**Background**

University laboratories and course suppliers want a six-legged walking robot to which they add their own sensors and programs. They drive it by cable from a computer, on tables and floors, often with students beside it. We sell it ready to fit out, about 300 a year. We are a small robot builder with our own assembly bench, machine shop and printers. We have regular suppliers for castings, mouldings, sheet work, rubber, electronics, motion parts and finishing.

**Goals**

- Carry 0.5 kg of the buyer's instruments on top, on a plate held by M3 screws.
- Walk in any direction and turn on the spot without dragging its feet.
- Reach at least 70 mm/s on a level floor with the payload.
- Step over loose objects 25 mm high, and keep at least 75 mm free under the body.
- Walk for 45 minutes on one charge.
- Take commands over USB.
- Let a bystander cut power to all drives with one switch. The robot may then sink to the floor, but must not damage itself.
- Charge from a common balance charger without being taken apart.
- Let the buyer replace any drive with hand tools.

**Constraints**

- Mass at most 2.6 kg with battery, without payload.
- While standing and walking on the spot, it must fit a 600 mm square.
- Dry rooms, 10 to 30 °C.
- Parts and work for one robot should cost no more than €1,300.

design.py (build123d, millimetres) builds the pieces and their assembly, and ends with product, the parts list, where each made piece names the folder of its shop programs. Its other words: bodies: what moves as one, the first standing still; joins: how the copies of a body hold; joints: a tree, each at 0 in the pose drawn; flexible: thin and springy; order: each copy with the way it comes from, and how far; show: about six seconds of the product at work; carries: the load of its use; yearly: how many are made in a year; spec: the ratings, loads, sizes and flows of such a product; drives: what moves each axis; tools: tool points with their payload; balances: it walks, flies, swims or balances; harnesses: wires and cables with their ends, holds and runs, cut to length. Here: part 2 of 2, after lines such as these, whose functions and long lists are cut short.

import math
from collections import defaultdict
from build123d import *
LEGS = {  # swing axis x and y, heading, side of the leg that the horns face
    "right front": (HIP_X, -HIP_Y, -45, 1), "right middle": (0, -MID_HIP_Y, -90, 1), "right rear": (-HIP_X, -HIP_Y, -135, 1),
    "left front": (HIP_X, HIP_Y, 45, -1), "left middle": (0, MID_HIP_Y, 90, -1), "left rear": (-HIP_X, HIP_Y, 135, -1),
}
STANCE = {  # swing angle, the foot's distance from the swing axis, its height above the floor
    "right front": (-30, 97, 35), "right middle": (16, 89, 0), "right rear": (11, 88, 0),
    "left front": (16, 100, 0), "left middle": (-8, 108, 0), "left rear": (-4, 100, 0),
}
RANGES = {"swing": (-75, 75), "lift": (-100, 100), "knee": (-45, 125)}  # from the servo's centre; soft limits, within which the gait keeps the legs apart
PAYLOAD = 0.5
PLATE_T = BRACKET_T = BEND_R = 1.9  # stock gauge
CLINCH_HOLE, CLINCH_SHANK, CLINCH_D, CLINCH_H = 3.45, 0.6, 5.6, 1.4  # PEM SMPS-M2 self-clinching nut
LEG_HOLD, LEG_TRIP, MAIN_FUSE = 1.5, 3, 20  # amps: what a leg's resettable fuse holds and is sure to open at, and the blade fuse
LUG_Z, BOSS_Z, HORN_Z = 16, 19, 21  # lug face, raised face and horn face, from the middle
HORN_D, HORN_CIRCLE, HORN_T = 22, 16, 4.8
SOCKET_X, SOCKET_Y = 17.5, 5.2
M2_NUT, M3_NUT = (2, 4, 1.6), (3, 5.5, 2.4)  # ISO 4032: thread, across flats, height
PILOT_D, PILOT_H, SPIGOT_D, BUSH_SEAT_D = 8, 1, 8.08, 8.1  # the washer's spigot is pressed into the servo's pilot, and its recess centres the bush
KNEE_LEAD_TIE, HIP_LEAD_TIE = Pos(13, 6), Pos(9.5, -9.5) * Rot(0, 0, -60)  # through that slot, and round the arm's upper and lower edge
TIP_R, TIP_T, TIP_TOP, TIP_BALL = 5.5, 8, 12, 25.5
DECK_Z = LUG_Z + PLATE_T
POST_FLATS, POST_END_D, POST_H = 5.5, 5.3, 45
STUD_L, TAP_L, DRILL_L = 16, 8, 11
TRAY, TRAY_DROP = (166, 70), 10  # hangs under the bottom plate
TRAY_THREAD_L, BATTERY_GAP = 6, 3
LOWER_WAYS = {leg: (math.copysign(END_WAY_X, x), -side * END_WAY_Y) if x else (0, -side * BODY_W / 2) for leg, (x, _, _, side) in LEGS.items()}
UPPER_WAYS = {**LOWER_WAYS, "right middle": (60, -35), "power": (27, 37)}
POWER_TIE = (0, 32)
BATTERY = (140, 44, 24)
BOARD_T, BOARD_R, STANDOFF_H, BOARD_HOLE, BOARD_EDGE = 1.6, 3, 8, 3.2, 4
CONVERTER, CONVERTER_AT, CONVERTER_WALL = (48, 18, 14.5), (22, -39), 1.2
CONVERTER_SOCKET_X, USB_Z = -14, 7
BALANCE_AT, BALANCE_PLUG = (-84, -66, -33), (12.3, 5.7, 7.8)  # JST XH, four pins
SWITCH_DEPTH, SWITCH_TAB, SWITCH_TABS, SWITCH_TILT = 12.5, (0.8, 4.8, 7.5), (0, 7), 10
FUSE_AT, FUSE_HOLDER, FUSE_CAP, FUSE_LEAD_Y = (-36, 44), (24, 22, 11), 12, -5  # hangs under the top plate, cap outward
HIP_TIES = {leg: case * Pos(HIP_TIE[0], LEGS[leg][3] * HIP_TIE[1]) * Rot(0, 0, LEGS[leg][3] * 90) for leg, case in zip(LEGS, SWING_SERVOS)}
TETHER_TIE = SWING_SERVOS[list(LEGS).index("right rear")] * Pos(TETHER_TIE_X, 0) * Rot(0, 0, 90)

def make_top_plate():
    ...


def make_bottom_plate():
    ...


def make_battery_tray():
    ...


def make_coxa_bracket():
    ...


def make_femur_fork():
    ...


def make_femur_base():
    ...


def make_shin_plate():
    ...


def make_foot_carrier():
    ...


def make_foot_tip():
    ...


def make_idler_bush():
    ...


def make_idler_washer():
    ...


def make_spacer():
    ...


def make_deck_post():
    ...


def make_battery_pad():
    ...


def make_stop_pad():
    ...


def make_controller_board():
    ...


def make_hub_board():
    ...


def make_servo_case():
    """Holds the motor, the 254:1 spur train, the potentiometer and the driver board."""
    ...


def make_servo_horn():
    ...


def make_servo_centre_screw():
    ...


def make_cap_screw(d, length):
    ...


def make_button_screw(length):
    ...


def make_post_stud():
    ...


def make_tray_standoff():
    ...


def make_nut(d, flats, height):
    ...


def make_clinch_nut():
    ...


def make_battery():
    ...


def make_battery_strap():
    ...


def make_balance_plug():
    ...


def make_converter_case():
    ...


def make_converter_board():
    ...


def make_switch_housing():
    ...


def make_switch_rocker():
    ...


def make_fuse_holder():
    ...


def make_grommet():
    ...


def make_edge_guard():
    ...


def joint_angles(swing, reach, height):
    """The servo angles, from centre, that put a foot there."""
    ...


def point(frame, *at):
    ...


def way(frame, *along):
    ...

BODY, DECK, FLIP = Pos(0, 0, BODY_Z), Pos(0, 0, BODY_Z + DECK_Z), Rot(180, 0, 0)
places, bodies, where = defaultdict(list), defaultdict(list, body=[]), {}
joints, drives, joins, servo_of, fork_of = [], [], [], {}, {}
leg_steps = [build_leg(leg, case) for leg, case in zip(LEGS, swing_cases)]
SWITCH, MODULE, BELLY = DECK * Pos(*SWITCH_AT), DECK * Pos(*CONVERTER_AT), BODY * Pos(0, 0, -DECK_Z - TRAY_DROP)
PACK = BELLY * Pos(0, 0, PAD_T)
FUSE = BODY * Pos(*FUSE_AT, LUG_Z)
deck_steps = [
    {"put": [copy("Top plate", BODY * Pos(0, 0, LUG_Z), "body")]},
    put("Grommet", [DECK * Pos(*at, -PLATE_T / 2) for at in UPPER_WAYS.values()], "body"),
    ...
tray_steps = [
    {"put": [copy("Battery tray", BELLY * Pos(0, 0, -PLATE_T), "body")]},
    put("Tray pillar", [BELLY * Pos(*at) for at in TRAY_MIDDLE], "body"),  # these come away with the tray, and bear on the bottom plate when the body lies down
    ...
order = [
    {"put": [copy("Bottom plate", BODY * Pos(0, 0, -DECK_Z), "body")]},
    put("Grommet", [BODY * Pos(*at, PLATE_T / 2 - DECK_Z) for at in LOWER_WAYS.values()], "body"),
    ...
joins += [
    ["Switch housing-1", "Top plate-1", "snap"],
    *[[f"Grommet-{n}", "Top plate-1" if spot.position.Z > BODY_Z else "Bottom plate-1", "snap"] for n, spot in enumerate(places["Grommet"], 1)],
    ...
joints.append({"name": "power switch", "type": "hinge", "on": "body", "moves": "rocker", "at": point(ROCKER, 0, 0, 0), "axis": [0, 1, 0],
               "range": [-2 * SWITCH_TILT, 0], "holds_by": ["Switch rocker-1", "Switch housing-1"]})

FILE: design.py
# ======== Wiring
# 11.1 V: battery, XT60 plug (30 A), 20 A fuse, the hub's terminal (24 A) and its 1.4 milliohm power transistor, all in AWG14 silicone (28 A).
# The robot idles at 0.9 A and walks at about 4 A. A blocked tripod takes 13 A, and all 18 servos stalled 23 A, for the seconds until their legs' fuses open; the main fuse outlasts these.
# Each leg: one AWG22 chain, board - swing - lift - knee, behind a 24 V resettable fuse that holds 1.5 A and opens by 3 A, the rating of the servos' own SPOX contacts.
# Bridge and position sensor are inside each servo. The front and middle legs hang on the hub, the rear legs on the controller, which the hub feeds by an 8 A fuse and AWG18.
# The power switch is the stop: it breaks the transistor's gate circuit (5 mA), and so cuts all 18 drives with no chip or program between. A broken switch wire does the same.
# The controller's battery gauge reads against a 4.096 V reference, and has the robot lie down at 10.4 V (10.2 to 10.6 over all tolerances), before the hub's cut-off opens at 9.6 V (9.2 to 9.9).
# Only the six fused leg ports are SPOX. The link between the boards (ground and data) is JST PH 2, the converter's port (0.5 A fuse) JST PH 3, the switch's JST XH 2.
# 5 V, 0.1 A and 3.3 V, 0.05 A: the controller's regulators, for its processor and its empty radio socket. The converter takes 5 V, 0.1 A from the USB tether.
# Fuse, switch and boards are wired on the bench, as the deck, and only plugs join it to the rest. The XT60 is mated last of all, with the switch at O.

LABEL = {"keyed": "polarised, and labelled with the servo's address; all leg ports have the same pins and fuse"}
DECK_BUILT, LEGS_BUILT, ALL_BUILT = (steps[-1]["put"][0] for steps in (deck_steps, leg_steps[-1][1], order))


def bus_socket(leg, joint, n):
    case = where[servo_of[leg, joint]]
    return {"on": servo_of[leg, joint], "by": "SPOX 3", "at": point(case, SOCKET_X, n * LEGS[leg][3] * SOCKET_Y, -LUG_Z), "out": way(case, 0, 0, -1), "row": way(case, 0, 1, 0)}


def hub(ref):
    return {"board": "Hub board-1", "ref": ref}


def controller(ref):
    return {"board": "Controller board-1", "ref": ref}


def on_body(*spots):
    return [point(BODY, *spot) for spot in spots]


def tie(piece, seat, bundle):
    """A cable tie that holds a bundle on that face of the piece, along the seat's x."""
    return {"tie": piece, "at": point(seat, 0, 0, bundle / 2), "along": way(seat, 1, 0, 0)}


def fork_tie(leg, seat):
    """A tie on the outside of the fork's rear arm."""
    face = Pos() if LEGS[leg][3] > 0 else FLIP
    return tie(fork_of[leg], where[fork_of[leg]] * seat * face * Pos(0, 0, HORN_Z + BRACKET_T), BUS_D)


def bus_lead(name, start, end, run, supply, **holds):
    """Wires in Dynamixel pin order: ground, supply, data. Any leg socket will do, as each servo has its address."""
    return {"name": name, "after": LEGS_BUILT, "ends": {"a": {**start, **LABEL}, "b": {**end, **LABEL}}, "holds": holds, "runs": [["a", *run, "b"]],
            "wires": [[net, f"a.{pin}", f"b.{pin}", "AWG22 black flex", amps]
                      for pin, (net, amps) in enumerate((("GND", LEG_TRIP), (supply, LEG_TRIP), ("DATA", 0.01)), 1)]}


BODY_LEADS = {  # board socket, free length, and the way under the body, between the plates and above them
    "right front": (hub("J1"), 172, (101, -27, -29), [], (66, -9, 58)),
    "left front": (hub("J2"), 172, (101, 27, -29), [], (66, 8, 58)),
    "right middle": (hub("J3"), 197, (3, -66, -29), [(16, -40, -3), (46, -35, -3)], (44, -22, 54)),
    "left middle": (hub("J4"), 160, (3, 66, -29), [], (10, 28, 60)),
    "right rear": (controller("J1"), 172, (-99, -30, -29), [], (-71, -13, 62)),
    "left rear": (controller("J2"), 172, (-99, 30, -29), [], (-71, 13, 62)),
}
HIP_LEAD, KNEE_LEAD = (24, 208, 43), (44, 96)  # free lengths from plug to tie to plug
BUS_D, POWER_D, USB_D, TETHER_JOINT = 3.2, 7.3, 3.6, [-260, 0, 4]

harnesses = []
for n, (leg, (socket, length, under, between, above)) in enumerate(BODY_LEADS.items(), 1):
    through = on_body(under, (*LOWER_WAYS[leg], -DECK_Z), *between, (*UPPER_WAYS[leg], DECK_Z), above)
    side, rail = LEGS[leg][3], f"VLEG{n}"
    swing, lift, knee = (where[servo_of[leg, joint]] for joint in RANGES)
    harnesses += [
        bus_lead(f"{leg} body lead", bus_socket(leg, "swing", -1), socket, [length, *through], rail),
        bus_lead(f"{leg} hip lead", bus_socket(leg, "swing", 1), bus_socket(leg, "lift", 1),
                 [HIP_LEAD[0], "ear", HIP_LEAD[1], point(swing, 5, 48 * side, -28), point(lift, -3, 40 * side, -52), point(lift, 50, 37 * side, -38), "fork", HIP_LEAD[2]],
                 rail, ear=tie("Bottom plate-1", BODY * HIP_TIES[leg] * Pos(0, 0, -DECK_Z) * FLIP, BUS_D), fork=fork_tie(leg, HIP_LEAD_TIE)),
        bus_lead(f"{leg} knee lead", bus_socket(leg, "lift", -1), bus_socket(leg, "knee", -1),
                 [KNEE_LEAD[0], "fork", KNEE_LEAD[1], point(knee, 15, 0, -46)], rail, fork=fork_tie(leg, KNEE_LEAD_TIE)),
    ]

LEADS = PACK * Pos(6 - BATTERY[0] / 2, 0, BATTERY[2])  # at the pack's rear end: the power lead leaves its top, the balance lead its right side
XT60_AT = point(BODY, -52, 70, -5)  # outside the left flank, between two legs, where both halves can be gripped
FUSE_IN, FUSE_OUT = ({"on": "Fuse holder-1", "by": "lead", "at": point(FUSE, s * FUSE_HOLDER[0] / 2, FUSE_LEAD_Y, -FUSE_HOLDER[2] / 2), "out": [s, 0, 0]} for s in (-1, 1))
SWITCH_IN, SWITCH_OUT = ({"on": "Switch housing-1", "by": "flag 4.8", "at": point(SWITCH, x, -SWITCH_TAB[1] / 2, 2 - SWITCH_DEPTH - SWITCH_TAB[2]), "out": [0, -1, 0]}
                         for x in SWITCH_TABS)  # insulated push-on receptacles
MAIN_AMPS = len(LEGS) * LEG_TRIP
harnesses += [
    {"name": "link lead", "after": DECK_BUILT, "ends": {"ctl": controller("J3"), "hub": hub("J5")}, "runs": [["ctl", 85, *on_body((-22, 2, 60)), "hub"]],
     "wires": [["GND", "ctl.1", "hub.1", "AWG24 black flex", 1], ["DATA", "ctl.2", "hub.2", "AWG24 black flex", 0.01]]},
    {"name": "converter lead", "after": DECK_BUILT,
     "ends": {"usb": {"on": "Converter case-1", "by": "JST EH 3", "at": point(MODULE, CONVERTER_SOCKET_X, 0, CONVERTER[2]), "out": [0, 0, 1], "row": [0, 1, 0]}, "hub": hub("J6")},
     "runs": [["usb", 70, *on_body((24, -23, 56)), "hub"]],
     "wires": [[net, f"usb.{pin}", f"hub.{pin}", f"AWG24 {colour} flex", 0.01] for pin, (net, colour) in enumerate((("GND", "black"), ("VAUX", "red"), ("DATA", "white")), 1)]},
    {"name": "power lead", "after": DECK_BUILT,
     "ends": {"plug": {"by": "XT60", "at": XT60_AT, "out": [-1, 0, 0], "row": [0, 0, 1], "mates": "battery lead.plug"}, "in": FUSE_IN, "out": FUSE_OUT, "hub": hub("J7")},
     "holds": {"tie": tie("Top plate-1", BODY * Pos(*POWER_TIE, LUG_Z) * FLIP, POWER_D)},
     "runs": [["plug", 68, *on_body((-77, 53, 4)), "in"],
              ["plug", 118, *on_body((-79, 52, -5), (-60, 36, 0), (-32, 33, 2)), "tie"],
              ["out", 27, "tie"], ["tie", 62, *on_body((*UPPER_WAYS["power"], DECK_Z)), "hub"]],
     "wires": [["GND", "plug.1", "hub.2", "AWG14 black silicone", MAIN_AMPS], ["VBAT", "plug.2", "in.1", "AWG14 red silicone", MAIN_AMPS],
               ["VIN", "out.1", "hub.1", "AWG14 red silicone", MAIN_AMPS]]},
    {"name": "switch lead", "after": DECK_BUILT, "ends": {"hub": hub("J9"), "in": SWITCH_IN, "out": SWITCH_OUT},
     "holds": {"y": {"at": point(BODY, 46, 27, 3), "along": [1, 0, 0]}},
     "runs": [["hub", 100, *on_body((44, 24, 46), (31, 37, DECK_Z)), "y"], ["y", 22, "in"], ["y", 32, "out"]],
     "wires": [["GATE", "hub.1", "in.1", "AWG22 black flex", 0.01], ["ENABLE", "hub.2", "out.1", "AWG22 black flex", 0.01]]},
    {"name": "controller supply", "after": DECK_BUILT, "ends": {"hub": hub("J8"), "ctl": controller("J4")},
     "runs": [["hub", 57, *on_body((0, 38, 31), (-16, 45, 31)), "ctl"]],
     "wires": [["VCTL>+12V", "hub.1", "ctl.1", "AWG18 red silicone", 2 * LEG_TRIP], ["GND", "hub.2", "ctl.2", "AWG18 black silicone", 2 * LEG_TRIP]]},
    {"name": "tether", "after": LEGS_BUILT,
     "ends": {"usb": {"on": "Converter case-1", "by": "micro USB", "at": point(MODULE, -CONVERTER[0] / 2, 0, USB_Z), "out": [-1, 0, 0], "row": [0, 1, 0]},
              "joint": {"by": "USB-A", "at": TETHER_JOINT, "out": [1, 0, 0], "row": [0, 1, 0], "mates": "tether extension.joint"}},
     "holds": {"tie": tie("Top plate-1", DECK * TETHER_TIE, USB_D)},
     "runs": [["usb", 76, *on_body((-55, -41, 27), (-78, -38, 23)), "tie", 228, *on_body((-104, -17, 23), (-126, -5, 10), (-152, -3, -45), (-178, -1, -102), (-210, 0, -124)), "joint"]],
     "cables": [{"kind": "black USB cable", "d": USB_D, "from": "usb", "to": "joint", "amps": 0.1}]},
    {"name": "tether extension", "after": LEGS_BUILT,
     "ends": {"joint": {"by": "USB-A", "at": TETHER_JOINT, "out": [-1, 0, 0], "row": [0, 1, 0], "mates": "tether.joint"},
              "host": {"by": "open", "at": [TETHER_JOINT[0] - 60, TETHER_JOINT[1], USB_D / 2], "out": [1, 0, 0]}},
     "runs": [["joint", 36, "host"]],
     "cables": [{"kind": "black USB cable", "d": USB_D, "from": "joint", "to": "host", "amps": 0.1}]},
    {"name": "balance lead", "after": "Battery-1",
     "ends": {"pack": {"on": "Battery-1", "by": "lead", "at": point(LEADS, 0, -BATTERY[1] / 2, -4), "out": [0, -1, 0], "row": [1, 0, 0], "pitch": 1.8},
              "plug": {"on": "Balance plug-1", "drawn": "Balance plug-1", "by": "JST XH 4", "at": point(BODY * Pos(*BALANCE_AT), 0, 0, BALANCE_PLUG[2] / 2), "out": [0, 0, 1], "row": [1, 0, 0]}},
     "runs": [["pack", 65, *on_body((-76, -55, -8)), "plug"]],
     "wires": [[net, f"pack.{pin}", f"plug.{pin}", f"AWG22 {colour} silicone", 0.1]
               for pin, (net, colour) in enumerate((("GND", "black"), ("CELL1", "black"), ("CELL2", "black"), ("VBAT", "red")), 1)]},
    {"name": "battery lead", "after": "Battery-1",
     "ends": {"pack": {"on": "Battery-1", "by": "lead", "at": point(LEADS, 0, 0, 0), "out": [0, 0, 1], "row": [0, 1, 0], "pitch": 4},
              "plug": {"by": "XT60", "at": XT60_AT, "out": [1, 0, 0], "row": [0, 0, 1], "mates": "power lead.plug", "after": ALL_BUILT}},
     "runs": [["pack", 128, *on_body((-46, 3, 10), (-24, 18, 3), (-20, 38, -7), (-23, 58, -6)), "plug"]],
     "wires": [["GND", "pack.1", "plug.1", "AWG14 black silicone", MAIN_AMPS], ["VBAT", "pack.2", "plug.2", "AWG14 red silicone", MAIN_AMPS]]},
]


# Each foot treads between its lift and knee axes, the middle feet about midway and the corner feet nearer the knee, so that the two servos share its load.
# With the payload, and counting the body's acceleration, the hardest-worked servo gives 0.25 N m r.m.s. over a stride and 0.41 N m at the stride's ends.
# Slopes and steps are taken one leg at a time with the body level: 0.22 N m r.m.s. and 0.36 N m at most on 15 degrees.
STRIDE, STEP_H, MIDDLE_REACH, CORNER_REACH = 50, 30, 86, 100
TRIPOD = ("right front", "left middle", "right rear")


def move(feet, seconds):
    """Takes each foot to its swing angle, reach and height."""
    return {"move": {f"{leg} {joint}": round(angle - joint_angles(*STANCE[leg])[joint], 1) for leg, foot in feet.items() for joint, angle in joint_angles(*foot).items()},
            "seconds": seconds}


def gait(phase):
    """All six feet at that phase of a stride, in degrees: one tripod rises, swings forward and comes down while the other pushes back."""
    feet = {}
    for leg, (x, _, heading, _) in LEGS.items():
        turn = (phase + 180 * (leg in TRIPOD)) % 360 - 180  # in the air from -90 to 90
        along = math.sin(math.radians(turn))
        if abs(turn) < 45:
            along = (2 - math.sqrt(0.5)) * math.sin(math.radians(2 * turn))
        elif abs(turn) < 90:  # below 25 mm the foot keeps its place over the floor
            along = math.copysign(2, turn) - along
        rise = math.radians(min(max(1.5 * (90 - abs(turn)), 0), 90))
        foot = Vector(CORNER_REACH if x else MIDDLE_REACH, 0) + Vector(STRIDE / 2 * along, 0).rotate(Axis.Z, -heading)
        feet[leg] = (math.degrees(math.atan2(foot.Y, foot.X)), foot.length, STEP_H * math.sin(rise)**2)
    return feet


show = [move(gait(0), 0.4), *[move(gait(phase), 0.15) for phase in range(45, 451, 45)], move(STANCE, 0.4),
        move({"right front": (40, 190, 185)}, 0.8), move({"right front": (-38, 190, 120)}, 0.8), move(STANCE, 0.8)]

if __name__ == "__main__":
    def copies(name, piece):
        return [place * piece for place in places[name]]

    assembly = Compound(children=[
        *copies("Bottom plate", make_bottom_plate()),  # Bottom plate
        *copies("Top plate", make_top_plate()),  # Top plate
        *copies("Battery tray", make_battery_tray()),  # Battery tray
        *copies("Spacer", make_spacer()),  # Spacer
        *copies("Deck post", make_deck_post()),  # Deck post
        *copies("Coxa bracket", make_coxa_bracket()),  # Coxa bracket
        *copies("Femur base", make_femur_base()),  # Femur base
        *copies("Femur fork", make_femur_fork()),  # Femur fork
        *copies("Shin plate", make_shin_plate()),  # Shin plate
        *copies("Foot carrier", make_foot_carrier()),  # Foot carrier
        *copies("Foot tip", make_foot_tip()),  # Foot tip
        *copies("Idler bush", make_idler_bush()),  # Idler bush
        *copies("Idler washer", make_idler_washer()),  # Idler washer
        *copies("Battery pad", make_battery_pad()),  # Battery pad
        *copies("Stop pad", make_stop_pad()),  # Stop pad
        *copies("Controller board", make_controller_board()),  # Controller board
        *copies("Hub board", make_hub_board()),  # Hub board
        *copies("Servo case", make_servo_case()),  # Servo case
        *copies("Servo horn", make_servo_horn()),  # Servo horn
        *copies("Servo centre screw", make_servo_centre_screw()),  # Servo centre screw
        *copies("Battery", make_battery()),  # Battery
        *copies("Battery strap", make_battery_strap()),  # Battery strap
        *copies("Balance plug", make_balance_plug()),  # Balance plug
        *copies("Converter case", make_converter_case()),  # Converter case
        *copies("Converter board", make_converter_board()),  # Converter board
        *copies("Switch housing", make_switch_housing()),  # Switch housing
        *copies("Switch rocker", make_switch_rocker()),  # Switch rocker
        *copies("Fuse holder", make_fuse_holder()),  # Fuse holder
        *copies("Grommet", make_grommet()),  # Grommet
        *copies("Edge guard", make_edge_guard()),  # Edge guard
        *copies("Board standoff", make_nut(*M3_NUT[:2], STANDOFF_H)),  # Board standoff
        *copies("Tray standoff", make_tray_standoff()),  # Tray standoff
        *copies("Tray pillar", make_nut(*M3_NUT[:2], TRAY_DROP)),  # Tray pillar
        *copies("Post stud", make_post_stud()),  # Post stud
        *copies("Frame screw", make_cap_screw(2, 6)),  # Frame screw
        *copies("Tray screw", make_cap_screw(3, 6)),  # Tray screw
        *copies("Spacer screw", make_cap_screw(3, 8)),  # Spacer screw
        *copies("Foot screw", make_cap_screw(3, 10)),  # Foot screw
        *copies("Idler screw", make_button_screw(14)),  # Idler screw
        *copies("Board screw", make_button_screw(5)),  # Board screw
        *copies("Clinch nut", make_clinch_nut()),  # Clinch nut
        *copies("Nut M2", make_nut(*M2_NUT)),  # Nut M2
        *copies("Nut M3", make_nut(*M3_NUT)),  # Nut M3
    ])


def thread(d, start, end, at=(0, 0), male=False):
    return {"male": male, "d": d, "pitch": {2: 0.4, 3: 0.5}[d], "from": [*at, start], "to": [*at, end]}


SHEET = {"material": "aluminium 5052-H32", "finish": "#1b1c1e anodised"}
BAR = {"material": "aluminium 6061-T6", "finish": "#1b1c1e anodised"}
SERVO = "bus servo Dynamixel AX-12A, 9 to 12 V, 1.5 A, 1.5 N m, 254:1"
USB_CONVERTER = "USB to servo bus converter module U2D2, 5 V"
ROCKER_SWITCH = "rectangular rocker switch 21 x 15, cut-out 19.2 x 13, 1-pole, 10 A"

product = {
    "name": "Hexapod walking robot",
    "yearly": 300,
    "pieces": {
        "Bottom plate": {"folder": "bottom_plate", **SHEET},
        "Top plate": {"folder": "top_plate", **SHEET},
        "Battery tray": {"folder": "battery_tray", **SHEET},
        "Spacer": {"folder": "spacer", **BAR, "threads": [thread(3, s * LUG_Z, s * (LUG_Z - TAP_L)) for s in (1, -1)]},
        "Deck post": {"folder": "deck_post", **BAR, "threads": [thread(3, 0, TAP_L), thread(3, POST_H, POST_H - TAP_L)]},
        "Coxa bracket": {"folder": "coxa_bracket", **SHEET},
        "Femur base": {"folder": "femur_base", **SHEET},
        "Femur fork": {"folder": "femur_fork", **SHEET},
        "Shin plate": {"folder": "shin_plate", **SHEET},
        "Foot carrier": {"folder": "foot_carrier", "material": "acetal (POM)", "finish": "black plastic"},
        "Foot tip": {"folder": "foot_tip", "material": "rubber NR", "finish": "black rubber"},
        "Idler bush": {"folder": "idler_bush", "material": "acetal (POM)", "finish": "#cfd0cc plastic"},
        "Idler washer": {"folder": "idler_washer", "material": "acetal (POM)", "finish": "#cfd0cc plastic"},
        "Battery pad": {"folder": "battery_pad", "material": "rubber EPDM", "finish": "black rubber"},
        "Stop pad": {"folder": "stop_pad", "material": "rubber EPDM", "finish": "black rubber"},
        "Controller board": {"folder": "controller_board", "material": "FR4", "finish": "black plastic"},
        "Hub board": {"folder": "hub_board", "material": "FR4", "finish": "black plastic"},
        "Servo case": {"bought": SERVO, "material": "PA6-GF30", "finish": "#26282b plastic", "grams": 51.4,
                       "threads": [thread(3, PILOT_H - BOSS_Z, PILOT_H - BOSS_Z + TAP_L)]},
        "Servo horn": {"bought": SERVO, "material": "PA6-GF30", "finish": "#26282b plastic", "grams": 2.5,
                       "threads": [thread(2, HORN_Z, HORN_Z - HORN_T, point(spot, 0, 0, 0)[:2]) for spot in PolarLocations(HORN_CIRCLE / 2, 4)]},
        "Servo centre screw": {"bought": SERVO, "material": "steel", "finish": "zinc steel", "grams": 0.7},
        "Battery": {"bought": "lithium polymer battery pack 3S, 11.1 V, 4500 mAh, 30 C", "material": "lithium polymer", "finish": "#9b9c9a plastic", "grams": 300},
        "Battery strap": {"bought": "hook-and-loop strap 25 x 200", "material": "fabric", "finish": "black fabric", "grams": 3},
        "Balance plug": {"bought": "JST XH 4 plug housing", "material": "PA6", "finish": "white plastic", "grams": 0.4},
        "Converter case": {"bought": USB_CONVERTER, "material": "PC", "finish": "#dcc8f5 translucent plastic", "grams": 4},
        "Converter board": {"bought": USB_CONVERTER, "material": "FR4", "finish": "#b48cf0 plastic", "grams": 5},
        "Switch housing": {"bought": ROCKER_SWITCH, "material": "pa66", "finish": "black plastic", "grams": 3},
        "Switch rocker": {"bought": ROCKER_SWITCH, "material": "pa66", "finish": "black plastic", "grams": 1},
        "Fuse holder": {"bought": f"in-line fuse holder with cap, mounting ear and AWG14 leads, mini blade fuse {MAIN_FUSE} A, 32 V", "material": "PVC", "finish": "black plastic", "grams": 7},
        "Grommet": {"bought": "rubber grommet for a 16 mm hole, 16 x 12, 2 mm panel", "material": "rubber", "finish": "black rubber", "grams": 1.44, "flexible": True},
        "Edge guard": {"bought": "rubber edge trim, adhesive-lined U-section 4 x 3.5 for 2 mm sheet, 42 long", "material": "rubber EPDM", "finish": "black rubber", "grams": 0.45},
        "Board standoff": {"bought": "hexagon standoff M3 x 8, female-female, 5.5 across flats, blackened steel", "material": "steel", "finish": "blackened steel", "grams": 1.3,
                           "threads": [thread(3, 0, STANDOFF_H)]},
        "Tray standoff": {"bought": "hexagon standoff M3 x 10 + 6, male-female, 5.5 across flats, blackened steel", "material": "steel", "finish": "blackened steel", "grams": 2.1,
                          "threads": [thread(3, 0, -TRAY_THREAD_L, male=True), thread(3, TRAY_DROP, TRAY_DROP - TRAY_THREAD_L)]},
        "Tray pillar": {"bought": "hexagon standoff M3 x 10, female-female, 5.5 across flats, blackened steel", "material": "steel", "finish": "blackened steel", "grams": 1.6,
                        "threads": [thread(3, 0, TRAY_DROP)]},
        "Clinch nut": {"bought": "self-clinching nut M2, PEM SMPS-M2", "material": "stainless steel", "finish": "stainless steel", "grams": 0.27,
                       "threads": [thread(2, CLINCH_H, -CLINCH_SHANK)]},
        # All studs and screws but the tray's screws come with a dry locking patch, which doesn't craze the servos; the standards' names leave it out
        "Post stud": {"bought": "ISO4026 M3x16", "finish": "blackened steel"},
        "Frame screw": {"bought": "ISO4762 M2x6", "finish": "stainless steel"},
        "Tray screw": {"bought": "ISO4762 M3x6", "finish": "blackened steel"},
        "Spacer screw": {"bought": "ISO4762 M3x8", "finish": "blackened steel"},
        "Foot screw": {"bought": "ISO4762 M3x10", "finish": "blackened steel"},
        "Idler screw": {"bought": "ISO7380 M3x14", "finish": "stainless steel"},
        "Board screw": {"bought": "ISO7380 M3x5", "finish": "blackened steel"},
        "Nut M2": {"bought": "ISO4032 M2"},
        "Nut M3": {"bought": "ISO4032 M3"},
    },
    "bodies": dict(bodies),
    "joins": joins,
    "joints": joints,
    "drives": drives,
    "tools": [{"on": "Top plate-1", "at": point(DECK, 0, 0, POST_H), "payload_kg": PAYLOAD},
              {"on": "Foot tip-1", "at": point(where["Foot tip-1"], TIP_BALL + TIP_R, 0, 0), "payload_kg": 0}],
    "balances": True,  # it walks, and without power sinks against its gear trains onto the battery straps
    "carries": [{"on": [f"Deck post-{n}" for n in (1, 2, 3, 4)], "newtons": round(9.81 * PAYLOAD)}],
    "harnesses": harnesses,
    "order": order,
    "show": show,
    "spec": {"grams": 2300, "volts": 11.1, "watts": 45, "run_hours": 0.75},
}
